**Who needs it and why**
Small job shops weld brackets and frames by hand and can't find welders. They need an affordable six-axis arc welding robot arm, delivered on its pedestal with torch, torch hose and wire drive.

**Volume and cost**
- 400 a year
- Build cost: 12,000 euro at most, without cabinet and welding source

**Performance**
- Payload 4 kg, its centre up to 100 mm ahead of the tool face and 100 mm off its axis
- Reach 1,457 mm from the waist axis to the wrist centre
- Swing round the foot: at least 210°
- Speed: at least 200°/s at waist, shoulder and elbow, 380°/s at wrist roll and bend, 550°/s at the tool
- Repeatability ±0.2 mm
- Welding: 250 A at 60% duty, 1.2 mm wire, 15 l/min gas

**Size and mass**
- 150 kg at most, complete
- Floor contact 250 × 250 mm at most
- Links slim enough to work between clamps; front end of the forearm 170 mm wide at most, torch and hose not counted

**Use**
- Welding shop: spatter, fume, grinding dust
- Holds its pose when power fails
- Still knows its position after a month switched off
- One hoist hook lifts it complete

**Must fit**
- Four M16 floor anchors on a 140 mm square
- Tool face to ISO 9409-1-40-4-M6
- Our cabinet: six 200 V servo stages, 24 V brake outputs, 5 V serial encoder inputs, 42 V wire feed, 24 V stop input
- The welding source's dress pack: size 35–50 current plug, 6 mm gas hose, wire conduit

**Open**
Processes, suppliers, and what we make or buy.

# The design

**What the reach costs at the shoulder**

I start with the arm stretched out level, because that pose sizes most of the robot. I put the shoulder 140 mm ahead of the waist axis, make the lower arm 600 mm long, and set the forearm 100 mm above the elbow and 710 mm long. The reach is 140 + 600 + √(710² + 100²) = 1,457 mm.

I estimate 23 kg for the lower arm, 19 kg for the elbow with the wire drive, 7 kg for the forearm and 1.5 kg for the wrist. The payload's centre lies up to √(180² + 100²) = 206 mm from the bend axis. The shoulder then holds 9.81 × (23 × 0.30 + 19 × 0.60 + 7 × 1.10 + 1.5 × 1.36 + 4 × 1.52) ≈ 335 N m. The elbow holds 9.81 × (7 × 0.50 + 1.5 × 0.76 + 4 × 0.92) ≈ 82 N m, and the bend axis 9.81 × (4 × 0.206 + 1.5 × 0.04) = 8.7 N m.

One arcminute of play at the waist is 0.42 mm at full reach, so ordinary planetary gearboxes with three arcminutes are out. I buy cycloidal reducers for the three big axes and strain wave units for the wrist.

- Waist and shoulder get a drive of the same type each: 1.2 kW through 121 to 1, rated 390 N m, peak 1,000.
- Elbow: 750 W through 107 to 1, rated 210 N m, peak 600.
- Roll: 200 W through 80 to 1, rated 22 N m against the same 8.7.
- Bend: 100 W through 80 to 1, rated 10 N m.
- Twist: a second 100 W motor through 50 to 1, rated 7 N m against 4 × 9.81 × 0.1 = 3.9.

Motor speed allows 5,000 / 121 × 6 = 248°/s at waist and shoulder, and the elbow allows more, so I set all three to 230. The same sum allows 450 at roll and bend and 720°/s at the tool; I set 430 and 630.

Stretched out, the arm has about 40 kg m² round the waist. The peak torque brings it to 230°/s in about 0.16 s.

**A one-sided arm, in iron**

A forked lower arm would give each joint a second bearing, but also a second cheek to cast, bore and squeeze past clamps. The cycloidal reducers bring their own angular contact bearings, so I hang the arm on one side and put each motor on the joint's axis at the other.

Nine M10 screws on an 84 mm circle hold the arm to the shoulder's output. At 73 N m each clamps about 36 kN, and friction at 0.15 carries 9 × 36,000 × 0.15 × 0.042 ≈ 2,000 N m, twice the peak.

Aluminium is tempting for the arm. At mid-length the section is 78 × 44 mm with 7 mm walls. Taken as a rectangle, the hollow keeps 62% of the solid's bending stiffness. Aluminium has 42% of ductile iron's modulus, so even a solid aluminium arm in this outline would be softer. I choose ductile iron for arm and turret and grey iron for the base. Further out mass counts more, so elbow housing, forearm and wrist are A356. The forearm tube is 62 mm outside and 48 inside; the elbow's full 600 N m would stress it to about 40 MPa.

At 400 a year these are sand castings. Pressure dies for so many large bodies would not pay back inside the cost aim, and welded boxes would need more fitting and still the same milling. Where I can, seats that must line up are cut in one clamping. At the shoulder, the reducer pilot (136 mm), seal carrier seat (98) and motor pilot (95) step down, so one side reaches all three and the input gear runs true.

**Keeping the wrist narrow and cheap**

A hollow wrist with the hose inside would look tidier. But the hose is 28.5 mm across and a size 17 hollow strain wave unit has a 19 mm bore, so every wrist unit would have to grow. The cost aim decides it: a conventional wrist with the hose outside.

The two wrist motors could sit at the elbow and drive through long nested shafts. That saves 1.3 × 9.81 × 0.59 = 7.5 N m at an elbow rated 210, which is not worth the shafts. I lay them across the forearm. Each is 101 mm long behind its face. Sunk 6 mm into one side, it stands 7 mm out of the other, under the cover that the opposite belt needs anyway. Over both covers the forearm is 150 mm wide.

The bend belt drives its reducer directly. The twist belt drives a cross shaft and a pair of mitre gears. Bending therefore also turns the twist motor, and the controller must correct for it. A crossed roller bearing good for 1,250 N m carries the forearm in the drum, so the roll reducer only gives torque.

**Foot, cables and torch**

The anchors stand inside a 200 mm square tube, which keeps the floor contact small; a hand hole gives access. The pedestal is a weldment of sawn tube and cut plate. Flat covers, cable brackets and gaskets are cut from sheet, so they need no tools of their own.

Motor cables run in three outside loops of conduit. Hollow main reducers would hide them, at a higher price and with slower repairs. The connectors face down from the base's box, inside the sweep of the waist loop. Only the two wrist motors' leads go inside, through the roll axis.

The wire drive sits behind the elbow, where its 3.3 kg puts no load on the forearm. The hose leaves it in a loop and draws its slack through a guide on the drum. At 250 A and 60% duty the current is 250 × √0.6 = 194 A rms, or 3.9 A/mm² in a 50 mm² cable. The torch body is phenolic laminate, and an insulating disc, bushes and a ceramic dowel separate the sprung collision sensor from the tool flange.

**Building and servicing it**

The turret, waist reducer and base go together first, screwed from below, and drop onto the pedestal over two dowels. Shoulder drive and lower arm follow, then the preassembled elbow, then forearm and wrist, harness, covers and torch. Grease nipples stay within reach, the waist's through the hand hole. Two reamed holes at each joint take a gauge for resetting zero after a motor change.

**Check against the brief**

- Payload 4 kg: met for drive torque; the tightest wrist axis is bend, 8.7 of 10 N m, and the shoulder holds 335 of 390. The twist unit's own bearing takes 4 × 9.81 × 0.16 ≈ 6 N m of tilt, which its supplier must confirm.
- Reach: met, 1,457 mm. Swing: met, 240° against 210°.
- Speeds: met, 230, 430 and 630°/s against 200, 380 and 550; lifting at full stretch takes 335 × 4.0 ≈ 1,300 W at the shoulder, which the 1.2 kW motor can give only for moments.
- Repeatability: to be tested.
- Welding duty: cable sized; heating to be tested. Gas flow: to be tested, since the nipple's 2.5 mm bore is narrow.
- Mass: met by estimate, 133 kg of 150. Floor contact: met, 200 × 200 mm of 250 × 250. Wrist width: met, 150 mm of 170.
- Spatter and dust: joints sealed, covers closed; to be tested.
- Holding without power: every motor has a brake; the shoulder's must hold 335 / 121 = 2.8 N m. To be tested.
- Position memory: a 2.6 Ah cell should last about a year at an estimated 50 µA per encoder. To be tested.
- Hoisting: the eye is good for 230 kg against 133 kg; the brakes' hold and the hanging angle are to be tested.
- Anchors: met, four 18 mm holes on a 140 mm square. Cabinet: met, six 200 V motors with 24 V brakes and 5 V encoders, a 42 V wire drive and a 24 V stop contact. Dress pack: met, a 35–50 socket, a 6 mm gas fitting and a coupling for the wire conduit. Tool face: diameters (50 and 25 mm), threads (four M6 on a 40 mm circle) and dowel (6 mm) met; its recess is 4 mm deep and its wall is broken by six counterbores, so that fit is to be checked against the standard.
- Cost: not costed, so the 12,000 euro isn't shown; I still have to add up bought units, castings, machining and assembly at 400 a year. Shared drives, outside cables, sand castings and sheet parts serve it.

Some weak spots remain. The outside torch can strike the forearm in parts of the bend range, and programs must avoid them. The hose bends too tightly when wound a full turn round the wrist, so programs unwind it between seams. The conduit loops flex to radii of about 35 to 44 mm, under the usual 3.5 diameters, so their life needs a test. They carry 200 V and the motors' earths, so I must lay them wider, to at least 3.5 × 28.5 = 100 mm at the waist and 3.5 × 23.1 = 81 mm at shoulder and elbow, though they will then stand out further, and I still have to check that they clear floor and links in every pose. On this low pedestal the lower arm meets the floor at about 126°, short of the joint's 160°. Torch strike, wound hose and floor each need a limit in the controller, which I must set before release. A full-speed waist crash brings about 40 × 4.0² / 2 = 320 J to a 340 J buffer. The motor's rotor adds to that, and a motor still pushing at its peak adds 1,000 × 0.027 / 0.125 = 216 J while the buffer gives 27 mm, 125 mm from the axis, so the buffer is too small. An arm that breaks through its stop can hit someone, so the waist needs bigger buffers, sized for arm, rotor and the motor's push together, and a lug and stop block that bear their force and still leave 210° of swing. The shoulder's back stop falls short too. Stretched out, the arm has about 23 × 0.30² + 19 × 0.60² + 7 × 1.10² + 1.5 × 1.36² + 4 × 1.52² ≈ 29 kg m² round the shoulder, so a full-speed crash brings 29 × 4.0² / 2 = 232 J, and the motor's push adds 1,000 × 0.012 / 0.125 = 96 J, to a 270 J buffer. The elbow's stop bush, with only 10 mm of polyurethane round its pin, has yet to be sized in the same way. The stops need an impact test, and a buffer that has taken such a hit is renewed.

**Open points**

The model below doesn't have these three changes yet, and all of them hold up its release:

- Waist stops: missed. Arm and motor push alone bring 320 + 216 = 536 J, and the rotor comes on top. A buffer of 40 × 45 mm in the same polyurethane would take 340 × (40 / 30)² ≈ 600 J, but between the base's collar and the screws under the clamp shelf only 38 mm of height is free, and squeezed by 60% it swells to about 63 mm. I have to work out the room for it, its peak force, and the lug, block and screws that bear that force.
- Shoulder stops: missed. Arm and motor push alone bring 232 + 96 = 328 J to a 270 J buffer, and the rotor and the arm's weight come on top. I have to work out bigger buffers, their peak force, and the lugs and screws that bear that force.
- Conduit loops: missed, with radii of 35 to 44 mm against 100 at the waist and 81 at shoulder and elbow. I have to work out their paths, lengths and clamp places over the whole range of each joint.

design.py (build123d, millimetres) builds the pieces and their assembly, and ends with product, the parts list, where each made piece names the folder of its shop programs. Its other words: bodies: what moves as one, the first standing still; joins: how the copies of a body hold; joints: a tree, each at 0 in the pose drawn; holds_by: the pair that keeps a setting, or hand, or load; couples: gears, screws, belts and cables; order: each copy with the way it comes from, and how far; show: about six seconds of the product at work; stands: false if it is held, hung or bolted down; mounted: what a wall, door or bench holds; yearly: how many are made in a year; spec: the ratings, loads, sizes and flows of such a product; drives: what moves each axis; tools: tool points with their payload; unit: two parts of one bought reducer or screw; harnesses: wires and cables with their ends, holds and runs, cut to length. Part 1 of 5:

FILE: design.py
"""Six-axis arc welding robot, 4 kg payload, 1457 mm reach, on its pedestal, with torch, hose and wire drive.

Each link is drawn in a frame of its own: X forward, Y to the robot's left, Z up, with the lower arm upright and the forearm level.
"""
import math
from bisect import bisect
from collections import namedtuple
from functools import cache, partial
from itertools import accumulate

from build123d import *


UP = (Align.CENTER, Align.CENTER, Align.MIN)
CUT = Mode.SUBTRACT
WAYS = {"+X": (1, 0, 0), "-X": (-1, 0, 0), "+Y": (0, 1, 0), "-Y": (0, -1, 0), "+Z": (0, 0, 1), "-Z": (0, 0, -1)}

Seat = namedtuple("Seat", "plane d depth above lead", defaults=(0, 0, 0))  # a bore or spot face; a lead-in marks an H7 fit
Flat = namedtuple("Flat", "plane length width above")  # a face that is milled across
Pocket = namedtuple("Pocket", "plane length width radius depth")  # a milled recess with round corners
Bolts = namedtuple("Bolts", "plane spots m length grip sunk through washer drilled", defaults=(0,) * 5)  # the plane is where the thread begins
Thread = namedtuple("Thread", "male d pitch start end")  # on the axis of a turned piece
Dowels = namedtuple("Dowels", "plane spots d length")  # they stand half in each of the two pieces that meet on the plane
Buffer = namedtuple("Buffer", "d height m stud")
Cycloid = namedtuple("Cycloid", "od pilot flange body out out_d bearing pcd m out_pcd out_m out_n")
Wave = namedtuple("Wave", "od flange body back cup out out_d pcd n out_pcd out_m out_n bearing")
Servo = namedtuple("Servo", "frame pilot pcd m hole flange shaft shaft_l housing brake encoder way swivel", defaults=(0,))


def facing(way, x=0, y=0, z=0):
    """The plane through a point that looks one way; upright planes have their own Y upward."""
    right = {"+X": "+Y", "-X": "-Y", "+Y": "-X"}.get(way, "+X")
    return Plane((x, y, z), x_dir=WAYS[right], z_dir=WAYS[way])


def polar(r, angle):
    return r * math.cos(math.radians(angle)), r * math.sin(math.radians(angle))


def circle(n, pcd, start=0):
    return tuple(polar(pcd / 2, start + 360 * k / n) for k in range(n))


def grid(xs, ys):
    return tuple((x, y) for x in xs for y in ys)


def side_seat(plane, length, side, past):
    """A seat on a plane, cut by the flank of an end mill that comes from one side and goes past the plane's origin."""
    up = Vector(WAYS[side])
    return Flat(Plane(plane.offset(10).origin - up * past, x_dir=plane.z_dir.cross(up), z_dir=up), length, 20, past + 25)


def behind(plane):
    """The same plane, seen from its other side."""
    return Plane(plane.origin, x_dir=-plane.x_dir, z_dir=-plane.z_dir)


def across(joint, plane, buffer):
    """What lies at the other end of a buffer from this plane, in the frame of the link before, with the joint at its stop."""
    return behind(Plane(joint * plane.offset(buffer.height).location))


def stud(plane, buffer):
    return Bolts(plane, ((0, 0),), buffer.m, buffer.stud)


def output_dowel(plane, reducer):
    """It clocks a link on a reducer's output."""
    return Dowels(plane, (polar(reducer.out_d / 2 - 12, 180 / reducer.out_n),), 8, 20)


def vent(joint, reducer, radius, angle):
    """The hole through which old grease leaves a reducer's room."""
    mouth = Plane(joint.location * Rot(0, 0, angle) * facing("+X", radius, 0, -PILOT_L).location)
    return Bolts(mouth, ((0, 0),), 6, 7, drilled=radius - reducer.pilot / 2 + 2)


def face_seal(plane):
    """The room of the O-ring under a reducer's output."""
    return Seat(plane, FACE_RING_D + 2 * O_RING_CORD, FACE_RING_DEPTH)


def centred(*rows):
    """Rows of a skin that is symmetric about its axis, from place, half width, half height and fullness."""
    return tuple((x, -h, h, -w, w, n, 0) for x, w, h, n in rows)


# ---- Axes ----
FOOT_Z, SHOULDER_X, SHOULDER_Z, ARM_L, ELBOW_RISE, FOREARM_L, FLANGE_X = 205, 140, 215, 600, 100, 710, 80
POSE = {"waist": -42, "shoulder": -31, "elbow": 9, "roll": 6, "bend": 30, "twist": 0}
RANGE = {"waist": (-120, 120), "shoulder": (-90, 160), "elbow": (-200, 80), "roll": (-190, 190), "bend": (-140, 140), "twist": (-360, 360)}
OVERRUN = 2  # the main axes meet their buffers this far past each end of the range; a buffer that has taken full speed is renewed
BASE = Pos(0, 0, FOOT_Z) * Rot(0, 0, -90)
TURRET = BASE * Rot(0, 0, POSE["waist"])
ARM = TURRET * Pos(SHOULDER_X, 0, SHOULDER_Z) * Rot(0, POSE["shoulder"], 0)
ELBOW = ARM * Pos(0, 0, ARM_L) * Rot(0, POSE["elbow"], 0)
FOREARM = ELBOW * Pos(0, 0, ELBOW_RISE) * Rot(POSE["roll"], 0, 0)
WRIST = FOREARM * Pos(FOREARM_L, 0, 0) * Rot(0, POSE["bend"], 0)
TOOL = WRIST * Rot(POSE["twist"], 0, 0)

# ---- Standards ----
PITCH = {3: 0.5, 4: 0.7, 5: 0.8, 6: 1, 8: 1.25, 10: 1.5, 12: 1.75, 16: 2}
CLEARANCE = {3: 3.4, 4: 4.5, 5: 5.5, 6: 6.6, 8: 9, 10: 11, 12: 13, 16: 17.5}
HEAD = {3: 5.5, 4: 7, 5: 8.5, 6: 10, 8: 13, 10: 16, 12: 18, 16: 24}  # ISO 4762, class 12.9; on reducers and bearings M3 takes 2, M4 4.5, M5 9, M6 15, M8 37 and M10 73 N m
COUNTERBORE = {3: 6.5, 4: 8, 5: 10, 6: 11, 8: 15, 10: 18, 12: 20, 16: 30}
HEX_KEY = {3: 2.5, 4: 3, 5: 4, 6: 5, 8: 6, 10: 8, 12: 10, 16: 14}
WASHER, LARGE_WASHER, SEAL_WASHER = (5.3, 10, 1), (4.3, 12, 1), (4.2, 7.9, 1)  # ISO 7089, ISO 7093 and DIN 7603: bore, outside, thickness
FINE = 1.5  # pitch of gland, plug and torch threads
STOCK, DRAFT, LEAD_IN, PLAY, PRESS, BEARING_FIT, DIAMOND_PLAY = 3, 1.5, 0.5, 0.04, 0.02, 0.008, 0.03
GAUGE_D, GAUGE_DEPTH, GAUGE_SPAN = 4, 6, 44  # at its zero, a reamed hole on each side of a joint takes the two sliding pins of the zeroing gauge

CYCLOID_42 = Cycloid(od=159, pilot=136, flange=20, body=38, out=45, out_d=118, bearing=(100, 122), pcd=148, m=6, out_pcd=84, out_m=10, out_n=9)
CYCLOID_25 = Cycloid(od=133, pilot=113, flange=18, body=35, out=42, out_d=94, bearing=(80, 100), pcd=123, m=5, out_pcd=64, out_m=8, out_n=9)
CASE_SCREWS, PILOT_L, MOTOR_GAP, NEEDLES, GEAR_HUB, GEAR_END = 12, 20, 43, 40, 30, 34
SEAL_D, SEAL_W, SEAL_DEPTH, O_RING_Z, O_RING_CORD, O_RING_GROOVE, FACE_RING_D, FACE_RING_DEPTH = 47, 7, 12, -14, 2, 2.65, 40, 1.5
WAVE_17 = Wave(od=84, flange=7, body=64, back=28.5, cup=48, out=20, out_d=48, pcd=74, n=12, out_pcd=40, out_m=3, out_n=12, bearing=False)
FLAT_WAVE = Wave(od=62, flange=6, body=48, back=8.5, cup=43, out=18, out_d=36, pcd=55, n=8, out_pcd=23, out_m=4, out_n=6, bearing=True)  # the short-cup unit of size 17, 62 x 26.5
GENERATOR_BACK, GENERATOR_FLAT, GENERATOR_SEAT, GENERATOR_FRONT, ACCESS_D = 0.3 - FLAT_WAVE.back, -6.5, 1.5, 3.5, 13  # the end screw is driven through the output
HOLLOW_BORE, HOLLOW_SHAFT, HOLLOW_END, HOLLOW_END_D, HOLLOW_PCD = 19, 24, -35.5, 32, 25.5
MAIN_SERVO = Servo(frame=100, pilot=95, pcd=115, m=8, hole=9, flange=10, shaft=19, shaft_l=32, housing=92, brake=36, encoder=32, way=1)
ELBOW_SERVO = Servo(frame=80, pilot=70, pcd=90, m=5, hole=6, flange=8, shaft=19, shaft_l=32, housing=80, brake=35, encoder=30, way=-1, swivel=30)
ROLL_SERVO = Servo(frame=60, pilot=50, pcd=70, m=5, hole=5.5, flange=8, shaft=11, shaft_l=28, housing=58, brake=32, encoder=26, way=1)
WRIST_SERVO = Servo(frame=40, pilot=30, pcd=46, m=3, hole=3, flange=6, shaft=8, shaft_l=25, housing=47, brake=34, encoder=20, way=1)
SOCKET_REACH = 20  # from the stem of a motor's angled socket to its mouth
BELT_PITCH, BELT_W, BELT_LAND, PULLEY_W, WRIST_TEETH, ROLL_TEETH = 3, 6, 0.38, 10, 24, 40  # HTD 3M
SHAFT_D, SHAFT_FLAT, MITRE_TEETH, MITRE_BACK, MITRE_SCREW = 8, 0.5, 20, 21, 17
BEARING_688, BEARING_6000, BEARING_6805 = (8, 10.6, 16, 5), (10, 15.1, 26, 8), (25, 28.8, 37, 7)  # bore, inner ring, outside, width
RING_BORE, RING_PITCH, RING_D, RING_W, RING_ROLLER, RING_PCDS = 55, 85, 120, 15, 6, (65, 105)  # bolted crossed roller bearing
WAIST_CONDUIT_D, CONDUIT_D, HOSE_RIB_D, GLAND_M, CLAMP_L, CLAMP_W, CLAMP_H, CLAMP_SPAN = 28.5, 23.1, 25.7, 32, 24, 50, 35, 19
WAIST_BUFFER, SHOULDER_BUFFER = Buffer(30, 45, 8, 10), Buffer(40, 20, 8, 10)  # solid polyurethane: 340 and 270 J when squeezed by 60%

# ---- Pedestal ----
COLUMN, COLUMN_WALL, COLUMN_R, PLATE_T, TOP_PLATE_T, SOLE_Z, ANCHOR_SPAN = 200, 8, 16, 15, 18, 5, 70
COLUMN_TOP = FOOT_Z + SOLE_Z - TOP_PLATE_T
HATCH_W, HATCH_H, HATCH_T = 116, 96, 10
HATCH = facing("-Y", y=-COLUMN / 2, z=112)
HAND_HOLE = Seat(HATCH, 84, COLUMN_WALL + 1)  # it gives on the floor anchors
HATCH_BOLTS = Bolts(HATCH, grid((-49, 49), (-39, 39)), 6, 20, HATCH_T, through=COLUMN_WALL)
PLUG_M = 20

# ---- Base ----
FOOT, FOOT_R, FOOT_SPAN, FOOT_H, SLAB_TOP, COLLAR_R, COLLAR_TOP, PIT_R, PIT_FLOOR = 285, 70, 105, 16, 42, 128, 54, 84, 31
BOX_FRONT, BOX_BACK, BOX_W, BOX_WALL, BOX_FLOOR, BOX_TOP = -144, -294, 234, 12, 24, 72  # connector box
WAIST = facing("-Z", z=71)
FOOT_BOLTS = Bolts(Plane.XY.offset(SOLE_Z), grid((-FOOT_SPAN, FOOT_SPAN), (-FOOT_SPAN, FOOT_SPAN)), 16, 35, 15, sunk=40, through=TOP_PLATE_T)
FOOT_DOWELS = Dowels(FOOT_BOLTS.plane, grid((78,), (-122, 122)), 8, 20)
TOP_SKIM, FIXTURE_HOLES = 2, grid((-122, 122), (-30, 30))  # screwed down through these, the top plate is faced under the feet
TOP_FLATS = [Flat(facing("+Z", 0, y, SOLE_Z), FOOT + 5, 90, TOP_SKIM) for y in (-100, 100)]
WAIST_OUT_BOLTS = Bolts(WAIST.offset(CYCLOID_42.out), circle(CYCLOID_42.out_n, CYCLOID_42.out_pcd), 10, 25, 10, sunk=11)
WAIST_DOWEL = output_dowel(WAIST_OUT_BOLTS.plane, CYCLOID_42)
WAIST_NIPPLE_ROOM = Seat(facing("-Z", z=SOLE_Z), 22, WAIST_OUT_BOLTS.sunk)  # reached through the hand hole
WAIST_NIPPLE = Bolts(WAIST_NIPPLE_ROOM.plane.offset(-WAIST_NIPPLE_ROOM.depth), ((0, 0),), 6, 5, drilled=17)
BASE_DRAINS, DRAIN_D = circle(6, 150), 6.6
BASE_SOLE = Flat(facing("-Z", z=SOLE_Z), FOOT + 5, FOOT + 5, STOCK)
BASE_PILOT = Seat(facing("+Z", z=PIT_FLOOR), CYCLOID_42.out_d, 5, lead=LEAD_IN)
BASE_SEAL = face_seal(BASE_PILOT.plane.offset(-BASE_PILOT.depth))
BOX_RIM = Flat(facing("+Z", x=(BOX_FRONT + BOX_BACK) / 2, z=BOX_TOP), BOX_FRONT - BOX_BACK + 15, BOX_W + 5, STOCK)
BOX_END = Flat(facing("-X", x=BOX_BACK, z=(FOOT_H + BOX_TOP) / 2), BOX_W + 5, 70, STOCK + 2)
LID_T, PANEL_T, PANEL_X, PANEL_W, PANEL_WINDOW, SOCKET_DEPTH = 2, 5, -186, 56, (42, 200, 4), 15
PANEL_PAD = Flat(Plane((PANEL_X, 0, FOOT_H + 2), x_dir=WAYS["-Y"], z_dir=WAYS["-Z"]), BOX_W + 5, PANEL_W + 4, 2)  # the plugs hang under the box, inside the sweep of the waist loop
GASKET_T, GASKET_GAP, BOX_SCREW_X, BOX_SCREW_Y = 2, 1.3, 68.5, BOX_W / 2 - 6
PANEL, LID_L = PANEL_PAD.plane.offset(GASKET_GAP), BOX_FRONT - BOX_BACK
LID = facing("+Z", x=BOX_FRONT - LID_L / 2, z=BOX_TOP + GASKET_GAP)
LID_SPOTS = grid((-58, 58), (-BOX_SCREW_Y, BOX_SCREW_Y)) + grid((-BOX_SCREW_X, BOX_SCREW_X), (-BOX_SCREW_Y / 3, BOX_SCREW_Y / 3))  # two screws hold each side on the gasket
LID_BOLTS = Bolts(LID.offset(-GASKET_GAP), LID_SPOTS, 4, 10, GASKET_GAP + LID_T)
PANEL_BOLTS = Bolts(PANEL_PAD.plane, grid((-BOX_SCREW_Y, BOX_SCREW_Y), (-18, 18)), 4, 12, GASKET_GAP + PANEL_T)
Socket = namedtuple("Socket", "x flange cutout holes pins")  # heavy-duty housings of two sizes, so that neither plug enters the other's
SIGNAL_SOCKET = Socket(59, (93, 43), (65, 35), grid((-41.5, 41.5), (-16, 16)), grid(range(-18, 19, 6), range(-10, 11, 4)))  # size 10B
POWER_SOCKET = Socket(-49, (113, 43), (86, 35), grid((-51.5, 51.5), (-16, 16)), grid((-32, -22, -12), (-9, 0, 9)) + grid(range(0, 31, 6), range(-10, 11, 5)) + ((38, 0),))  # size 16B
SOCKETS = SIGNAL_SOCKET, POWER_SOCKET
SOCKET_BOLTS = Bolts(PANEL.offset(PANEL_T), tuple((s.x + x, y) for s in SOCKETS for x, y in s.holes), 4, 10, GASKET_GAP + 4, through=PANEL_T)
OUTLET_R, OUTLET_STEM, OUTLET_TURN, OUTLET_SWIVEL = 22, 8, 45, 20  # an elbow behind the box sends the waist loop back and down
OUTLET = Plane(facing("-X", x=BOX_BACK, z=46).location * Rot(0, 0, OUTLET_SWIVEL))
OUTLET_GRIP = Plane(Pos(0, -OUTLET_R, OUTLET_STEM) * Rot(OUTLET_TURN, 0, 0) * Pos(0, OUTLET_R))
BOARD, BOARD_L, BOARD_W, BOARD_T = facing("+Z", x=-246, y=-62, z=30), 62, 66, 1.6
BOARD_BOLTS = Bolts(BOARD, grid((-26, 26), (-28, 28)), 3, 8, BOARD_T)
CELL_HOLDER, HOLDER_PEGS, PEG_HOLE_D = (12, -25.5), ((-6, 2.75), (6, 49.25)), 2.65  # Keystone 2460
EARTH_BOLT, EARTH_WASHER_T = Bolts(BOARD, ((26, 155),), 4, 8, 1.5), 0.5
EARTH_BAR, EARTH_BAR_SIZE, EARTH_WAYS = facing("+Z", -270, 60, BOARD.origin.Z), (10, 72, 10), [6.5 * (k - 3.5) for k in range(8)]
EARTH_BAR_BOLTS = Bolts(EARTH_BAR, grid((0,), (-31, 31)), 4, 16, EARTH_BAR_SIZE[2])
BOX_BOSSES = [tuple(b.plane.from_local_coords(spot))[:2] for b in (BOARD_BOLTS, EARTH_BOLT, EARTH_BAR_BOLTS) for spot in b.spots]  # their faces stay bare

# ---- Turret ----
TUB_R, TUB_BOTTOM, TUB_TOP, WELL, SHOULDER_R = 103, 62, 156, 108, 81
TURRET_NECK = ((66, 40, 96, -34, 34, 2.5, 0), (95, 48, 128, -46, 52, 3, 0), (130, 56, 158, -36, 50, 3.5, 0), (165, 62, 186, -20, 42, 4, 0), (195, 70, 204, -12, 36, 4, 0))
SHOULDER = facing("+Y", SHOULDER_X, 42, SHOULDER_Z)
SHOULDER_MOTOR = SHOULDER.offset(-MOTOR_GAP)
WAIST_MOTOR = Plane(WAIST.offset(-MOTOR_GAP).origin, x_dir=WAYS["-Y"], z_dir=WAYS["-Z"])
MOTOR_FLANGE_T, MOTOR_PILOT_L, GEAR_WAY, CARRIER_STEP = MOTOR_GAP - PILOT_L - 2, 4, 36, 3
TURRET_SOLE = Seat(facing("-Z", z=TUB_BOTTOM), 2 * TUB_R + 6, above=8)
WAIST_SEATS = (Seat(WAIST, CYCLOID_42.od + 3, above=9), Seat(WAIST, CYCLOID_42.pilot, MOTOR_GAP, lead=1))
WAIST_CASE_BOLTS = Bolts(WAIST, circle(CASE_SCREWS, CYCLOID_42.pcd, 15), 6, 30, CYCLOID_42.flange)
MOTOR_FLANGE_BOLTS = Bolts(WAIST.offset(-MOTOR_GAP), circle(4, 120), 4, 25, 16, sunk=5, washer=SEAL_WASHER[2])
TURRET_VENTS = vent(WAIST, CYCLOID_42, TUB_R - 2, 90), vent(SHOULDER, CYCLOID_42, SHOULDER_R, 90)
SHOULDER_SEATS = (Seat(SHOULDER, 2 * SHOULDER_R + 6, above=10), Seat(SHOULDER, CYCLOID_42.pilot, PILOT_L + 2, lead=1))
SHOULDER_CASE_BOLTS = WAIST_CASE_BOLTS._replace(plane=SHOULDER)
SHELF_PAD = Flat(facing("-X", x=-102, z=118), 90, 50, STOCK + 1)
SHELF_T, SHELF_Z, SHELF_RIM, SHELF_W, SHELF_TOP, HOOD_T = 5, 100, 2, 76, 138, 2
TIE_BAR_T, TIE_BAR_W, TIE_BAR_Z, TIE_BAR_RIGHT, TIE_BAR_RISE, TIE_BAR_L = 4, 18, 128, -120, 45, 135  # the motors' leads are tied along a bar
TIE_BAR_BACK = SHELF_PAD.plane.origin.X - SHELF_T - TIE_BAR_T
TIE_BAR_ARM = Plane(facing("-Y", TIE_BAR_BACK + 24, TIE_BAR_RIGHT, TIE_BAR_Z).location * Rot(0, 0, TIE_BAR_RISE))
SHELF_BOLTS = Bolts(SHELF_PAD.plane, grid((-24, 24), (TIE_BAR_Z - SHELF_PAD.plane.origin.Z,)), 6, 20, SHELF_T + TIE_BAR_T)
WAIST_CLAMP, SHOULDER_CLAMP = Pos(-170, 0, SHELF_Z), Pos(-100, 95, SHELF_Z) * Rot(0, 0, 32)  # the second aims its loop along the turret's side
SHELF_CLAMP_BOLTS = Bolts(facing("+Z", z=SHELF_Z), tuple(tuple((c * Pos(0, y)).position)[:2] for c in (WAIST_CLAMP, SHOULDER_CLAMP) for y in (-CLAMP_SPAN, CLAMP_SPAN)), 5, 45, CLAMP_H + HOOD_T, through=SHELF_T)
EYE_THREAD = Bolts(facing("+Z", 92, 11, 288), ((0, 0),), 8, 13)  # this eye lifts turret and base in assembly; the whole robot hangs on the elbow's
EYE_SEAT = side_seat(EYE_THREAD.plane, 26, "+Y", 15)
LUG_R, STOP_R, STOP_Z, STOP_W, STOP_H = 135, 125, 56, 28, 30  # a lug on the turret meets the two buffers of a steel block behind it
LUG_FLANK = facing("+Y", STOP_R, 15, STOP_Z + STOP_H / 2)
WAIST_STUD = stud(across(Rot(0, 0, RANGE["waist"][1] + OVERRUN), LUG_FLANK, WAIST_BUFFER), WAIST_BUFFER)
WAIST_STUDS = WAIST_STUD, WAIST_STUD._replace(plane=Plane(Pos(0, 0, 2 * STOP_Z + STOP_H) * Rot(180, 0, 0) * WAIST_STUD.plane.location))
STOP_PAD = Flat(Plane((-STOP_R, 0, STOP_Z), x_dir=WAYS["+Y"], z_dir=WAYS["+Z"]), 150, STOP_W + 4, STOCK)
STOP_BOLTS = Bolts(STOP_PAD.plane, grid((-48, -16, 16, 48), (0,)), 12, 40, 17, sunk=STOP_H - 17)
WAIST_ZERO = facing("+X", FOOT / 2, 0, 29), facing("+X", LUG_R, 0, 29 + GAUGE_SPAN)


def motor_pilot(plane, servo):
    return Seat(plane, servo.pilot, MOTOR_PILOT_L, lead=LEAD_IN)


def carrier_seat(joint, servo):
    """The seal carrier's seat steps down from the reducer's pilot to the motor's, so that all three are cut from one side."""
    return Seat(joint.offset(MOTOR_FLANGE_T - MOTOR_GAP), servo.pilot + CARRIER_STEP, MOTOR_FLANGE_T - MOTOR_PILOT_L, lead=LEAD_IN)


def motor_bolts(plane, servo, length):
    return Bolts(plane, circle(4, servo.pcd, 45), servo.m, length, servo.flange)


SHOULDER_MOTOR_FACE, SHOULDER_MOTOR_PILOT, SHOULDER_CARRIER_SEAT = Seat(behind(SHOULDER_MOTOR), 140, above=32), motor_pilot(behind(SHOULDER_MOTOR), MAIN_SERVO), carrier_seat(SHOULDER, MAIN_SERVO)
SHOULDER_MOTOR_BOLTS = motor_bolts(behind(SHOULDER_MOTOR), MAIN_SERVO, 20)
WAIST_MOTOR_BOLTS = motor_bolts(behind(WAIST_MOTOR), MAIN_SERVO, 20)

# ---- Lower arm ----
ARM_PARTING, ARM_WALL = 92, 7
ARM_ROWS = tuple((*row, 4, ARM_PARTING) for row in (
    (8, -76, 76, 73, 115), (60, -66, 66, 72, 116), (120, -49, 49, 68, 116), (190, -42, 42, 68, 115), (300, -39, 39, 71, 115),
    (410, -38, 38, 69, 115), (480, -41, 41, 63, 112), (540, -54, 54, 62, 107), (592, -63, 63, 63, 105)))
ARM_ROOM = ARM_ROWS[2:7]
ARM_WINDOWS, ARM_WINDOW = (250, 388), (84, 26)  # core holes under the cover
ARM_DRAINS = tuple((0, z + end) for z in ARM_WINDOWS for end in (-28, 28))  # in the inner wall
ELBOW_JOINT = facing("+Y", y=35)
Hub = namedtuple("Hub", "z r inner outer recess_d recess_y case_y reducer screw")
SHOULDER_HUB = Hub(0, SHOULDER_R, 70, 120, 108, 107, SHOULDER.origin.Y, CYCLOID_42, 35)
ELBOW_HUB = Hub(ARM_L, 68, 60, 110, 86, 95, ELBOW_JOINT.origin.Y, CYCLOID_25, 30)


def hub_seats(h):
    """Inner face, room for the reducer's case, and pilot of its output."""
    room_y = h.case_y + h.reducer.body + 2
    return (Seat(facing("-Y", 0, h.inner, h.z), 2 * h.r + 4, above=STOCK), Seat(facing("-Y", 0, h.inner, h.z), h.reducer.pilot + 4, room_y - h.inner),
            Seat(facing("-Y", 0, room_y, h.z), h.reducer.out_d, h.case_y + h.reducer.out - room_y, lead=LEAD_IN))


def hub_recess(h):
    return Seat(facing("+Y", 0, h.outer, h.z), h.recess_d, h.outer - h.recess_y)


def hub_bolts(h):
    face = h.case_y + h.reducer.out
    return Bolts(facing("+Y", 0, face, h.z), circle(h.reducer.out_n, h.reducer.out_pcd), h.reducer.out_m, h.screw, h.recess_y - face)


def hub_dowel(h):
    return output_dowel(hub_bolts(h).plane, h.reducer)


def hub_seal(h):
    return face_seal(behind(hub_bolts(h).plane))


def hub_nipple(h):
    return Bolts(facing("+Y", 0, h.recess_y, h.z), ((0, 0),), 6, 5, drilled=hub_bolts(h).grip)


ARM_PAD, ARM_CLAMP_SPAN = Flat(Plane((0, 117, 319), x_dir=WAYS["+Z"], z_dir=WAYS["+Y"]), 340, 64, STOCK), 144
ARM_COVER_L, ARM_COVER_W, ARM_COVER_LEG, ARM_COVER_T = 318, 58, 26, 1.5
ARM_CLAMP_BOLTS = Bolts(ARM_PAD.plane, grid((-ARM_CLAMP_SPAN, ARM_CLAMP_SPAN), (-CLAMP_SPAN, CLAMP_SPAN)), 5, 45, CLAMP_H + ARM_COVER_T, through=12)
SHOULDER_STOPS = [Pos(SHOULDER_X, 0, SHOULDER_Z) * Rot(0, end + math.copysign(OVERRUN, end), 0) for end in RANGE["shoulder"]]
BACK_STUD, HEEL = stud(facing("-X", -52, 90, 125), SHOULDER_BUFFER)._replace(through=13), facing("+X", 60, 78, 84)
BACK_ANVIL, HORN_STUD = across(SHOULDER_STOPS[0], BACK_STUD.plane, SHOULDER_BUFFER), stud(across(SHOULDER_STOPS[1], HEEL, SHOULDER_BUFFER), SHOULDER_BUFFER)  # both on the turret
TURRET_STOP_SEATS = [side_seat(plane, SHOULDER_BUFFER.d + 4, "+Y", SHOULDER_BUFFER.d / 2 + 2) for plane in (BACK_ANVIL, HORN_STUD.plane)]
PIN_R, PIN_ANGLE, PIN_D, PIN_COLLAR, BUSH_D, BUSH_L = 110, 30, 20, 8, 40, 30  # a bush on a pin of the elbow housing meets the arm's front and back
PIN_STOP = polar(PIN_R, PIN_ANGLE - RANGE["elbow"][1] - OVERRUN)
ELBOW_ANVILS = [facing(way, side * (PIN_STOP[0] - BUSH_D / 2), 77, ARM_L + PIN_STOP[1]) for way, side in (("+X", 1), ("-X", -1))]
ARM_STOP_SEATS = [side_seat(plane, SHOULDER_BUFFER.d + 4, "-Y", 116 - plane.origin.Y) for plane in (BACK_STUD.plane, HEEL)] + [side_seat(plane, 30, "-Y", 29) for plane in ELBOW_ANVILS]
SHIPPING_THREAD = Bolts(facing("+X", 53, 82, 472), ((0, 0),), 8, 10)  # for the strut that holds the forearm in transport
ARM_RECESS = Seat(facing("+Y", 0, 101, 505), 28, above=12)
SHOULDER_ZERO = facing("+X", SHOULDER_X + SHOULDER_R, 34, SHOULDER_Z), facing("+X", SHOULDER_R, 34 + GAUGE_SPAN)
ELBOW_ZERO = facing("-X", -ELBOW_HUB.r, 28), facing("-X", -ELBOW_HUB.r, 28 + GAUGE_SPAN, ARM_L)
STRAP_Z, STRAP_W = 151, 7

# ---- Elbow ----
ELBOW_ROWS = ((17, -56, 152, -49, 46, 4, 0), (50, -46, 163, -53, 51, 4, 0), (85, -26, 169, -59, 58, 3.5, 0), (123, -2, 171, -68, 68, 3, 0))
ELBOW_ROOM = ((10, 81, 133, -29, 29, 3, 0), (32, 78, 137, -32, 32, 3, 0), (58, 54, 152, -42, 42, 3, 0), (82, 24, 158, -48, 48, 3, 0), (98.5, 16, 159, -50, 50, 3, 0))
LOBE, LOBE_L = facing("-Y", 89, 0, 84), 140  # it carries the roll motor
ELBOW_MOTOR = Plane(ELBOW_JOINT.offset(-MOTOR_GAP).origin, x_dir=WAYS["-Z"], z_dir=WAYS["+Y"])
ELBOW_SEATS = (Seat(ELBOW_JOINT, 2 * ELBOW_HUB.r + 4, above=24), Seat(ELBOW_JOINT, CYCLOID_25.pilot, PILOT_L + 2, lead=1))
ELBOW_CASE_BOLTS = Bolts(ELBOW_JOINT, circle(CASE_SCREWS, CYCLOID_25.pcd, 15), 5, 30, CYCLOID_25.flange)
ELBOW_VENT = vent(ELBOW_JOINT, CYCLOID_25, ELBOW_HUB.r, -60)
ELBOW_MOTOR_FACE, ELBOW_MOTOR_PILOT, ELBOW_CARRIER_SEAT = Seat(behind(ELBOW_MOTOR), 112, above=46), motor_pilot(behind(ELBOW_MOTOR), ELBOW_SERVO), carrier_seat(ELBOW_JOINT, ELBOW_SERVO)
ELBOW_MOTOR_BOLTS = motor_bolts(behind(ELBOW_MOTOR), ELBOW_SERVO, 20)
DRUM, DRUM_D, DRUM_L, DRUM_SPIGOT, DRUM_RECESS, DRUM_SEAT, DRUM_TOP = facing("+X", 118, 0, ELBOW_RISE), 160, 50, 90, 88, 11, 72
DRUM_PILOT = Seat(DRUM, DRUM_SPIGOT, 8, lead=LEAD_IN)
ELBOW_FRONT = Flat(facing("+X", DRUM.origin.X, 0, 84), 144, 186, 6)
ROLL_BEARING = DRUM.offset(DRUM_SEAT + WAVE_17.out - 2)  # it carries the forearm; the reducer gives only torque
DRUM_BOLTS = Bolts(DRUM, circle(8, 108, 22.5), 6, 35, 22, sunk=7)
OUTER_RING_BOLTS = Bolts(ROLL_BEARING, circle(8, RING_PCDS[1]), 5, 20, 9.6, sunk=5.4)
ELBOW_BACK = Flat(facing("-X", 20, 0, 115), 100, 90, 4)
ELBOW_COVER, ELBOW_COVER_SIZE = facing("-X", 20, 0, 107), (72, 72, 12)
AngledSocket = namedtuple("AngledSocket", "x d m pins")  # the wrist's 200 V and its low voltages have a socket each
WRIST_SOCKETS = AngledSocket(-14, 23, 20, circle(12, 13) + circle(6, 7) + ((0, 0),)), AngledSocket(17, 17, 16, circle(7, 8) + ((0, 0),))
WRIST_SOCKET_LEAN, WRIST_MOUTH, STEM_L, STEM_FLAT, NUT_T = -30, facing("+Y", 0, 32, 18), 8, 1, 3
ELBOW_COVER_BOLTS = Bolts(ELBOW_COVER, grid((-28, 28), (-28, 28)), 4, 12, 4)
POST_FLATS, POST_L = 8, 55  # the wrist's leads are tied on a post beside the roll axis, so that their twist ends there
POST_BOLT = Bolts(ELBOW_COVER, ((-4, ELBOW_RISE - ELBOW_COVER.origin.Z - 7),), 5, 12, ELBOW_COVER_BOLTS.grip)
# With the brakes on, the shoulder at -13 and the forearm level, the robot hangs upright on an eye above the elbow
LIFT_THREAD, LIFT_INSERT = Bolts(facing("+Z", 60, 0, 176), ((0, 0),), 10, 17), Thread(True, 14, FINE, 0, -18)
LIFT_SEAT, LIFT_WALL = side_seat(LIFT_THREAD.plane, 30, "+Y", 20), 27
PIN_SEAT = Seat(facing("+Y", polar(PIN_R, PIN_ANGLE)[0], 54, polar(PIN_R, PIN_ANGLE)[1]), BUSH_D + 2, above=12)
PIN_THREAD, PIN_PILOT, PIN_BOSS = Thread(True, PIN_D, FINE, -20, -3), Seat(PIN_SEAT.plane, PIN_D + 0.5, 5), 22
ROLL = DRUM.offset(DRUM_SEAT)
ROLL_CENTRES, ROLL_BELT_ANGLE = 102, 189
ROLL_PULLEY = ROLL.offset(HOLLOW_END - PULLEY_W)
ROLL_PLATE = Plane(facing("+X", 70, 0, ELBOW_RISE).location * Pos(*polar(ROLL_CENTRES, ROLL_BELT_ANGLE)) * Rot(0, 0, 90))
ROLL_PLATE_SIZE, ROLL_PLATE_TRAVEL = (88, 60, 5), 3  # the plate slides so far each way: in to take the belt, out to tension it
ROLL_MOTOR = ROLL_PLATE.offset(-ROLL_PLATE_SIZE[2])
ROLL_PLATE_PAD, PULLEY_HOLE = Flat(behind(ROLL_PLATE), 100, ROLL_PLATE_SIZE[1] + 2 * ROLL_PLATE_TRAVEL + 2, 8), Seat(behind(ROLL_PLATE), 52, 9)
ROLL_PLATE_BOLTS = Bolts(behind(ROLL_PLATE), grid((-36, 36), (-16, 16)), 5, 16, ROLL_PLATE_SIZE[2], washer=WASHER[2])
ROLL_MOTOR_BOLTS = motor_bolts(behind(ROLL_MOTOR), ROLL_SERVO, 12)._replace(through=ROLL_PLATE_SIZE[2])
ROLL_CASE_BOLTS = Bolts(ROLL, circle(WAVE_17.n, WAVE_17.pcd), 3, 12, WAVE_17.flange)
ROLL_PULLEY_BOLTS = Bolts(behind(ROLL.offset(HOLLOW_END)), circle(6, HOLLOW_PCD), 3, 14, PULLEY_W)
DRUM_FLAT = Flat(facing("+Z", DRUM.origin.X + DRUM_L / 2, 0, ELBOW_RISE + DRUM_TOP), DRUM_L + 4, 74, DRUM_D / 2 - DRUM_TOP)
DRUM_CLAMP_Y = -22
GUIDE_FOOT_T, GUIDE_D, GUIDE_BORE, GUIDE_L, GUIDE_YAW, GUIDE_RISE = 5, 40, 33, 70, 8, 10  # the torch hose glides through a sleeve that stands on the drum's clamp
GUIDE = Plane(Pos(31, -18, 39) * Rot(0, 0, GUIDE_YAW) * Rot(GUIDE_RISE, 0, 0) * facing("+Y").location)
DRUM_CLAMP_BOLTS = Bolts(DRUM_FLAT.plane, grid((-CLAMP_SPAN, CLAMP_SPAN), (DRUM_CLAMP_Y,)), 5, 50, TIE_BAR_T + CLAMP_H + GUIDE_FOOT_T)
ELBOW_TIE_PATH = ((0, DRUM_CLAMP_Y), (0, -95), (-150, -95))  # from under the clamp, back between the plugs
FEEDER_PAD, FEEDER_PLATE_T = Flat(facing("-X", x=-76), 70, 76, STOCK + 1), 5  # the wire drive sits on the back of the elbow's barrel
FEEDER_PLATE_BOLTS = Bolts(FEEDER_PAD.plane, grid((-5,), (-22, 22)), 8, 20, FEEDER_PLATE_T)
FEEDER_TURN, FEEDER_PITCH, FEEDER_SIZE, FEEDER_DOOR_T = 50, 45, (100, 132, 66), 4  # the wire runs straight through it, up and back into the loop that stores the hose's slack
FEEDER_BEND = facing("+Z", FEEDER_PAD.plane.origin.X - 2 * FEEDER_PLATE_T, -50)
FEEDER_SIDE = Plane(FEEDER_BEND.location * Rot(0, 0, -FEEDER_TURN) * facing("-X", FEEDER_PLATE_T).location)
FEEDER = Plane(FEEDER_SIDE.location * Pos(70, 5) * Rot(0, 0, FEEDER_PITCH - 90))
FEEDER_FOLD, FEEDER_FOOT, FEEDER_WING = (10, 155), ((15, -36), (-20, -36), (-20, 40), (15, 155)), ((35, -32), (108, -32), (108, 42))  # the fold's ends, and the corners of its two legs
FEEDER_BOLTS = Bolts(behind(FEEDER), circle(4, 64), 6, 16, FEEDER_PLATE_T)
FEEDER_TIE, WIRE_X, WIRE_Z, SPOUT_L = (30, 140), 0, 42, 40
FEEDER_TIE_SLOTS, TIE_SLOT = [(FEEDER_TIE[0] + x, FEEDER_TIE[1]) for x in (-6, 6)], (5, 8, 1)
FEEDER_OUTLET, FEEDER_SOCKET = facing("+Y", WIRE_X, FEEDER_SIZE[1] / 2, WIRE_Z), facing("-X", -FEEDER_SIZE[0] / 2 - 8, 46, 18)
CURRENT_INLET, GAS_INLET = [facing("-Y", 26, -FEEDER_SIZE[1] / 2, z) for z in (18, 50)]

# ---- Forearm ----
ROLL_OUT_X, ROLL_FLANGE_T, ROOT_D, ROOT_T, ROOT_PILOT, ROOT_BORE = ROLL.origin.X + WAVE_17.out, 23, 86, 8, 54, 44
ROOT = facing("+X", ROLL_OUT_X + ROLL_FLANGE_T)
ROLL_OUT_BOLTS = Bolts(facing("+X", ROLL_OUT_X), circle(WAVE_17.out_n, WAVE_17.out_pcd), 3, 12, 7, sunk=19)
INNER_RING_BOLTS = Bolts(facing("+X", ROLL_BEARING.origin.X + RING_W), circle(8, RING_PCDS[0]), 5, 16, 4.8, sunk=5.2, through=RING_W)
ROOT_BOLTS = Bolts(ROOT, circle(8, 75, 22.5), 4, 16, ROOT_T, through=10)
ROOT_DOWEL = Dowels(ROOT, (polar(38.5, 11.25),), 3, 10)
ROLL_ZERO = facing("-Y", ROOT.origin.X + ROOT_T / 2 - GAUGE_SPAN, -DRUM_D / 2, ELBOW_RISE), facing("-Y", ROOT.origin.X + ROOT_T / 2, -ROOT_D / 2)
ROOT_SEATS = (Seat(behind(ROOT), ROOT_D + 6, above=STOCK + 1), Seat(behind(ROOT), ROOT_PILOT, 5, lead=LEAD_IN))
ROOT_NECK = 65  # the flange's front is cut back to this diameter for the screw heads
FOREARM_ROWS = centred((177, 31, 31, 2), (260, 31, 31, 2), (385, 32, 32, 2), (412, 34, 34, 2.4), (432, 40, 41, 3.6), (448, 47, 49, 6.5), (462, 49, 51, 8), (570, 49, 51, 8), (646, 48, 46, 6))  # tube, shoulder, box
FOREARM_STEP, FOREARM_WALL, FORK_X, FORK_GAP, FORK_R, SIDE_Y, CHEEK_SEAT = 10, 7, 642, 66, 43, 50, 41
FORK_RELIEF = ((FORK_X + 6, 17), (FORK_X - 12, 32), (FORK_X - 12, 60))  # the crotch is cut back above and below for the tool flange
FOREARM_ROOM = (*FOREARM_ROWS[:4], *centred((434, 40, 41, 3.6), (451, 46, 49, 6), (466, 48, 51, 7), (570, 48, 50, 6), (FORK_X - 6, 48, 46, 6)))  # less the wall
COVER_L, COVER_R, COVER_H, COVER_WALL, COVER_PARTING = 180, 41.5, 25, 4, Plane.XY.offset(-2)
PRISE_X, PRISE_H = -14, 14
LEFT_SIDE = Plane((FOREARM_L, SIDE_Y, 0), x_dir=WAYS["+X"], z_dir=WAYS["+Y"])
RIGHT_SIDE = Plane((FOREARM_L, -SIDE_Y, 0), x_dir=WAYS["+X"], z_dir=WAYS["-Y"])
TWIST_CENTRES, BEND_CENTRES, MOTOR_WINDOW, MOTOR_PLATE, MOTOR_SINK, PULLEY_RISE = 96, 141, (45, 56, 4), (42, 72, 3), 6, 8
MOTORS_MIDDLE, MOTORS_APART = facing("+Z", -(BEND_CENTRES + TWIST_CENTRES) / 2), BEND_CENTRES - TWIST_CENTRES
PLATE_SEAT = Pocket(Plane.XY.offset(MOTOR_SINK), MOTOR_PLATE[0] + 6, MOTOR_PLATE[1] + 2, 6, MOTOR_SINK)
TAIL_NOTCH = Pocket(MOTORS_MIDDLE, MOTORS_APART + 41, 39, 12, 11)  # each motor's encoder cap stands through the far wall, the twist motor's under the other's belt
SIDES = {"bend": (RIGHT_SIDE, BEND_CENTRES), "twist": (LEFT_SIDE, TWIST_CENTRES)}
SIDE_FLAT = Flat(Plane(Pos((FORK_R - COVER_L) / 2, 0)), COVER_L + FORK_R + 10, 2 * FORK_R + 6, STOCK)
CHEEK_SEATS = (Seat(Plane.XY, FLAT_WAVE.od + 1, SIDE_Y - CHEEK_SEAT), Seat(Plane.XY.offset(CHEEK_SEAT - SIDE_Y), FLAT_WAVE.body, 10, lead=LEAD_IN))
CHEEK_BOLTS = Bolts(CHEEK_SEATS[1].plane, circle(FLAT_WAVE.n, FLAT_WAVE.pcd), 3, 12, FLAT_WAVE.flange, through=CHEEK_SEAT - FORK_GAP / 2)
COVER_BOLTS = Bolts(Plane.XY, grid((-171, -48), (-30, 30)), 4, 20, 14, sunk=COVER_H - 14)
PLATE_BOLTS = Bolts(Plane.XY, grid((-10, 10), (-32, 32)), 3, 8, MOTOR_PLATE[2], through=8)
WRIST_MOTOR_BOLTS = Bolts(Plane.XY, circle(4, WRIST_SERVO.pcd, 45), 3, 8, MOTOR_PLATE[2], through=WRIST_SERVO.flange)
CLIP, CLIP_W, CLIP_EYE = facing("-Y", 515, -30), 12, -21  # a clip in a groove just inside the motor window holds the wrist cables
CLIP_BOLT = Bolts(CLIP, ((0, 0),), 5, 20, 9, sunk=11)

WRIST_R, WRIST_Y, NOSE_R, NOSE_X = 33, 31, 30.5, 48
BEND = facing("+Y", y=-CHEEK_SEAT - FLAT_WAVE.flange)
TWIST = facing("+X", NOSE_X)
BEND_OUT_BOLTS = Bolts(BEND.offset(FLAT_WAVE.out), circle(FLAT_WAVE.out_n, FLAT_WAVE.out_pcd), 4, 14, 8)
TWIST_CASE_BOLTS = Bolts(TWIST, circle(FLAT_WAVE.n, FLAT_WAVE.pcd), 3, 12, FLAT_WAVE.flange)
WRIST_RIGHT_SEATS = (Seat(facing("-Y", y=-WRIST_Y), 70, above=STOCK + 1), Seat(facing("-Y", y=-WRIST_Y), FLAT_WAVE.out_d, 2, lead=LEAD_IN))
WRIST_LEFT_SEATS = (Seat(facing("+Y", y=WRIST_Y), 70, above=STOCK + 1), Seat(facing("+Y", y=WRIST_Y), 34, 52),
                    Seat(facing("+Y", y=WRIST_Y), BEARING_6805[2] + PRESS, BEARING_6805[3] + 1, lead=LEAD_IN))  # the outer ring floats; the reducer's bearing locates the axis
WRIST_DATUM_D = 10  # a reamed hole on the bend axis carries it from one set-up to the other
WRIST_NIPPLE, WRIST_VENT = [Bolts(facing("-X", -WRIST_R, y), ((0, 0),), 6, 7, drilled=18) for y in (10, -12)]  # for the grease of the mitre gears
SPACER_L, END_PLAY, TWIST_SHAFT_END = 12, 0.1, NOSE_X + GENERATOR_SEAT - 0.5
TWIST_BEARING_X, CROSS_BEARING_Y, TRUNNION_END = NOSE_X - FLAT_WAVE.back - END_PLAY - 2 * BEARING_6000[3], WRIST_Y - BEARING_6805[3], CHEEK_SEAT + FLAT_WAVE.flange
TWIST_PILOT = Seat(TWIST, FLAT_WAVE.body, 9, lead=LEAD_IN)  # the reducer seats on its flange alone; its back shuts in the bearings' outer rings
WRIST_NOSE_SEATS = (Seat(TWIST, 66, above=STOCK + 1), Seat(TWIST, 23, 38), TWIST_PILOT,
                    Seat(TWIST.offset(-TWIST_PILOT.depth), BEARING_6000[2] - BEARING_FIT, NOSE_X - TWIST_PILOT.depth - TWIST_BEARING_X, lead=LEAD_IN))
SPACER_Y = CROSS_BEARING_Y + BEARING_688[3]
GENERATOR_BOLT = Bolts(Plane.XY.offset(TWIST_SHAFT_END), ((0, 0),), 4, 10, 0.5, washer=LARGE_WASHER[2])  # it clamps the wave generator on the twist shaft's shoulder
TWIST_OUT_BOLTS = Bolts(TWIST.offset(FLAT_WAVE.out), circle(FLAT_WAVE.out_n, FLAT_WAVE.out_pcd), 4, 12, 6, sunk=8)
FLANGE, FLANGE_D, FLANGE_RECESS, FLANGE_PCD, DOWEL_D = facing("+X", FLANGE_X), 50, 25, 40, 6  # ISO 9409-1-40-4-M6
FLANGE_T, DISC_T = FLANGE_X - NOSE_X - FLAT_WAVE.out, 3
BEND_ZERO = facing("+Z", FOREARM_L, -42, FORK_R - 1), facing("+Z", 0, GAUGE_SPAN - 42, WRIST_R)
TWIST_ZERO = facing("-Z", 30, 0, -NOSE_R), facing("-Z", 30 + GAUGE_SPAN, 0, -FLANGE_D / 2)

# ---- Torch ----
SENSOR_D, SENSOR_L, SENSOR_TOP, SENSOR_PAD, SENSOR_FLOOR, TORCH_Z, TORCH_D, TORCH_M = 68, 37, 38, 36, 4, 107, 40, 36
SENSOR_BALL, SENSOR_PIVOT, SENSOR_BASE_T, SENSOR_GIVE = 29, 9, 12, 6  # the sprung shell, which carries the torch, tilts on the base's ball
INSULATOR_SHANK, INSULATOR_COLLAR = (8, 3.5), (12, 1.5)  # insulating bushes under the sensor's screws, which take 3 N m: diameter, length; the shank stops short of the disc
SENSOR_BOLTS = Bolts(FLANGE, circle(4, FLANGE_PCD, 45), 6, 16, DISC_T + SENSOR_FLOOR, through=FLANGE_T + 2, washer=INSULATOR_COLLAR[1])
SENSOR_CAP = Seat(Plane.XY.offset(SENSOR_L + DISC_T), 56, 1.5)
SENSOR_SOCKET = Plane(Rot(0, 0, 150) * facing("+X", SENSOR_D / 2 + 3, 0, 12).location)  # M8
BRACKET_X, BRACKET_L, BRACKET_POST, BRACKET_W, CLAMP_SLIT, CAP_H = 66, 42, 18, 64, 1, 25
BRACKET_BOLTS = Bolts(facing("+Z", z=SENSOR_TOP), grid((89, 101), (0,)), 5, 40, 33, sunk=18)
SENSOR_THREADS = BRACKET_BOLTS._replace(through=8)
BRACKET_DOWELS = Dowels(BRACKET_BOLTS.plane, ((88, -13.5), (104, 13.5)), 4, 10)
TORCH_KEY = Dowels(facing("+Z", 76, 0, TORCH_Z - TORCH_D / 2 + 1), ((0, 0),), 6, 16)  # a ceramic pin places body and core in the bracket
FLANGE_DOWEL = Dowels(FLANGE.offset(1), ((0, FLANGE_PCD / 2),), DOWEL_D, 16)
CAP_BOLTS = Bolts(facing("+Z", BRACKET_X + BRACKET_L / 2, 0, TORCH_Z - CLAMP_SLIT / 2), grid((-12, 12), (-26, 26)), 4, 16, 8, sunk=18)
# Core, plug, neck, tip holder and contact tip carry the current; body, thrust ring, neck insulation and nozzle insulator keep it from all that can be touched.
# The union nut presses collar, thrust ring and plug on the core's face, and the core on a rib in the body.
SLEEVE_X, BODY_X, CORE_X, NUT_X, PLUG_X, NECK_X, RING_X, COLLAR_X, NECK_BEND_X = -1, 24, 48, 114, 120, 123, 135, 138, 222
JACKET_D, NECK_BEND, NECK_R, NECK_END, NOZZLE_L = 22, 25, 100, 44, 78
NECK_D, NECK_WALL, NECK_THREAD, LINER_D = 18, 3.5, Thread(False, 12, 1, 0, -16), 4.8
INSULATION_D, JACKET_SETBACK = 20, (10, 4)  # the jacket's metal skin lies on the insulation, and stops so far from the live plug and from the neck's end
NECK_TIP = Pos(NECK_BEND_X, 0, TORCH_Z - NECK_R) * Rot(0, NECK_BEND, 0) * facing("+X", NECK_END, 0, NECK_R).location
CORE_D, CORE_L, GAS_WAY, PORT_R, NIPPLE_L, PLUG_SPIGOT, PLUG_GROOVE, NECK_SEAL = 30, PLUG_X - CORE_X, 8, 9.5, 11, 16, (13.6, -10, -8), (13, 1.5)
INDEX_PIN = Dowels(facing("+X", PLUG_X, 0, TORCH_Z), ((0, 12),), 3, 10)  # it clocks the neck
LINER_PORT = Bolts(facing("-Z"), ((0, 0),), 6, 5, drilled=16)  # past its thread, the hole centres the neck's liner

CABLE_CUP = Seat(facing("-Z", y=-9), 9.5, 14)
GAS_PORT = Bolts(facing("-Z", y=PORT_R), ((0, 0),), 5, 6, drilled=23)
GAS_CROSSING = Bolts(facing("+Y", 0, CORE_D / 2, 20), ((0, 0),), 3, 4, drilled=13)  # plugged from outside
SPANNER_HOLES = [Seat(facing(way, 0, y, 23), 4, 2) for way, y in (("+Y", 22), ("-Y", -22))]
GAS_HOLES, GAS_HOLE_D, GAS_HOLE_Z, LEAD_HOLE_D, LEAD_HOLE_Z = 4, 2.5, 22, 6, 14
HOLDER_FLATS = [Flat(facing(way, x, 0, 33), 12, 10, 1) for way, x in (("+X", 5), ("-X", -5))]  # for a 10 mm spanner

# ---- Turned pieces: outside and bore as (diameter, z), z rising ----
Turned = namedtuple("Turned", "outside bore threads edge", defaults=((), (), LEAD_IN))


def steps(*rows):
    """Cylinders end to end: z, diameter, z, diameter, ... z."""
    return tuple((rows[k], z) for k in range(1, len(rows), 2) for z in (rows[k - 1], rows[k + 1]))


PULLEY_Y = SIDE_Y + PULLEY_RISE
FLANGE_GROOVE = (CYCLOID_42.pilot - 3.1, 9, 9 + O_RING_GROOVE)
MOTOR_FLANGE = Turned(steps(0, CYCLOID_42.pilot - 2 * PLAY, FLANGE_GROOVE[1], FLANGE_GROOVE[0], FLANGE_GROOVE[2], CYCLOID_42.pilot - 2 * PLAY, MOTOR_FLANGE_T),
                      steps(0, MAIN_SERVO.pilot, MOTOR_PILOT_L, SEAL_D, SEAL_DEPTH, GEAR_WAY, MOTOR_FLANGE_T), edge=0.9)
SHOULDER_SEAL_CARRIER, ELBOW_SEAL_CARRIER = [Turned(steps(MOTOR_PILOT_L, servo.pilot + CARRIER_STEP + 3 * PRESS, MOTOR_FLANGE_T), steps(MOTOR_PILOT_L, SEAL_D, SEAL_DEPTH, GEAR_WAY, MOTOR_FLANGE_T))
                                             for servo in (MAIN_SERVO, ELBOW_SERVO)]  # pressed in against a shoulder
RING_SEAT, RING_FACE = ROLL_BEARING.origin.X - DRUM.origin.X, INNER_RING_BOLTS.plane.origin.X - ROLL_OUT_X
ROLL_HOUSING = Turned((*steps(-6, DRUM_SPIGOT - 2 * PLAY, 0, DRUM_D, DRUM_L - 3), (DRUM_D - 6, DRUM_L)), steps(-6, WAVE_17.body, DRUM_SEAT, DRUM_RECESS, RING_SEAT, RING_D + PRESS, DRUM_L))
ROLL_FLANGE = Turned(steps(-1, RING_BORE - PRESS, RING_FACE, RING_PITCH - 3, RING_FACE + 1, ROOT_D, ROLL_FLANGE_T, ROOT_PILOT - PLAY, ROLL_FLANGE_T + 3),
                     steps(-1, WAVE_17.out_d, 0, 27, 2, 18, ROLL_FLANGE_T - 5, 24, ROLL_FLANGE_T + 3), edge=0.3)
CABLE_SLEEVE = Turned(steps(-67, 17, ROLL_FLANGE_T - 5, 24 + 4 * PRESS, ROLL_FLANGE_T + 3, 49, ROLL_FLANGE_T + 4.8), steps(-67, 14, ROLL_FLANGE_T + 4.8), edge=0.4)  # the forearm traps its rim
PULLEY_RIM = Turned(steps(-1, HOLLOW_END_D + 4, 3), steps(-1, HOLLOW_END_D + PRESS, 3), edge=0.3)  # it centres the roll pulley on the reducer's hub
STOP_PIN = Turned(steps(PIN_THREAD.start, PIN_D, 0, BUSH_D, PIN_COLLAR, PIN_D, PIN_COLLAR + BUSH_L), (), (PIN_THREAD,))
THREAD_INSERT = Turned(steps(LIFT_INSERT.end, LIFT_INSERT.d, 0), steps(LIFT_INSERT.end, LIFT_THREAD.m, 0), (LIFT_INSERT, Thread(False, LIFT_THREAD.m, PITCH[LIFT_THREAD.m], 0, LIFT_INSERT.end)), 0.3)
PIN_SPANNER_HOLES, PIN_SPANNER_D = circle(2, 30), 5
TRUNNION = Turned(steps(CROSS_BEARING_Y, BEARING_6805[0] + BEARING_FIT, WRIST_Y, 28, FORK_GAP / 2, FLAT_WAVE.body - PLAY, CHEEK_SEAT, FLAT_WAVE.od, TRUNNION_END),
                  steps(CROSS_BEARING_Y, BEARING_688[2] + BEARING_FIT, SPACER_Y, 14, SPACER_Y + SPACER_L - END_PLAY, BEARING_688[2] + BEARING_FIT, TRUNNION_END), edge=0.3)  # the outer rings slide in
CROSS_RELIEF = (SHAFT_D - 0.3, SPACER_Y + 1, SPACER_Y + SPACER_L - 1)  # between the two press seats
CROSS_SHAFT = Turned((*steps(10, SHAFT_D, MITRE_BACK, 10, CROSS_BEARING_Y, SHAFT_D + BEARING_FIT, CROSS_RELIEF[1], CROSS_RELIEF[0], CROSS_RELIEF[2], SHAFT_D + BEARING_FIT, PULLEY_Y - SPACER_L),
                      *steps(PULLEY_Y - SPACER_L + 1, SHAFT_D - PRESS, PULLEY_Y + PULLEY_W)), edge=0.3)
PULLEY_SPACER = Turned(steps(0, 10.5, SPACER_L), steps(0, SHAFT_D + 0.2, SPACER_L), edge=0.2)  # one stands before the pulley, one between the inner rings
TWIST_SHAFT = Turned(steps(10, SHAFT_D, MITRE_BACK, 13, TWIST_BEARING_X, BEARING_6000[0] + PRESS / 2, NOSE_X + GENERATOR_BACK, SHAFT_D - PRESS / 2, TWIST_SHAFT_END), edge=0.3)
CROSS_SHAFT_FLATS, TWIST_SHAFT_FLATS = ((10, 20), (PULLEY_Y, PULLEY_Y + PULLEY_W)), ((10, 20), (NOSE_X + GENERATOR_FLAT - 0.5, TWIST_SHAFT_END))
TOOL_FLANGE = Turned(steps(-2, FLANGE_D - PLAY, FLANGE_T), steps(-2, FLAT_WAVE.out_d, 0, 10, FLANGE_T - 4, FLANGE_RECESS, FLANGE_T))
INSULATING_DISC = Turned(steps(-3, FLANGE_RECESS - 0.1, 0, 54, DISC_T), edge=0.3)
HOSE_SLEEVE = Turned(((38, 0), (43, 10), (43, 41)), steps(0, GLAND_M, 10, GLAND_M - FINE, 19, TORCH_M - FINE, 22, TORCH_M, 37, TORCH_M + 1, 41),
                     (Thread(False, TORCH_M, FINE, 37, 22), Thread(False, GLAND_M, FINE, 0, 10)))
TORCH_BODY = Turned(steps(0, TORCH_M, 16, TORCH_D, 88, TORCH_M, 108), steps(0, CORE_D, CORE_X - BODY_X - 4, CORE_D - 2.5, CORE_X - BODY_X, CORE_D, 108),
                    (Thread(True, TORCH_M, FINE, 0, 13), Thread(True, TORCH_M, FINE, 108, 91)), 0.2)
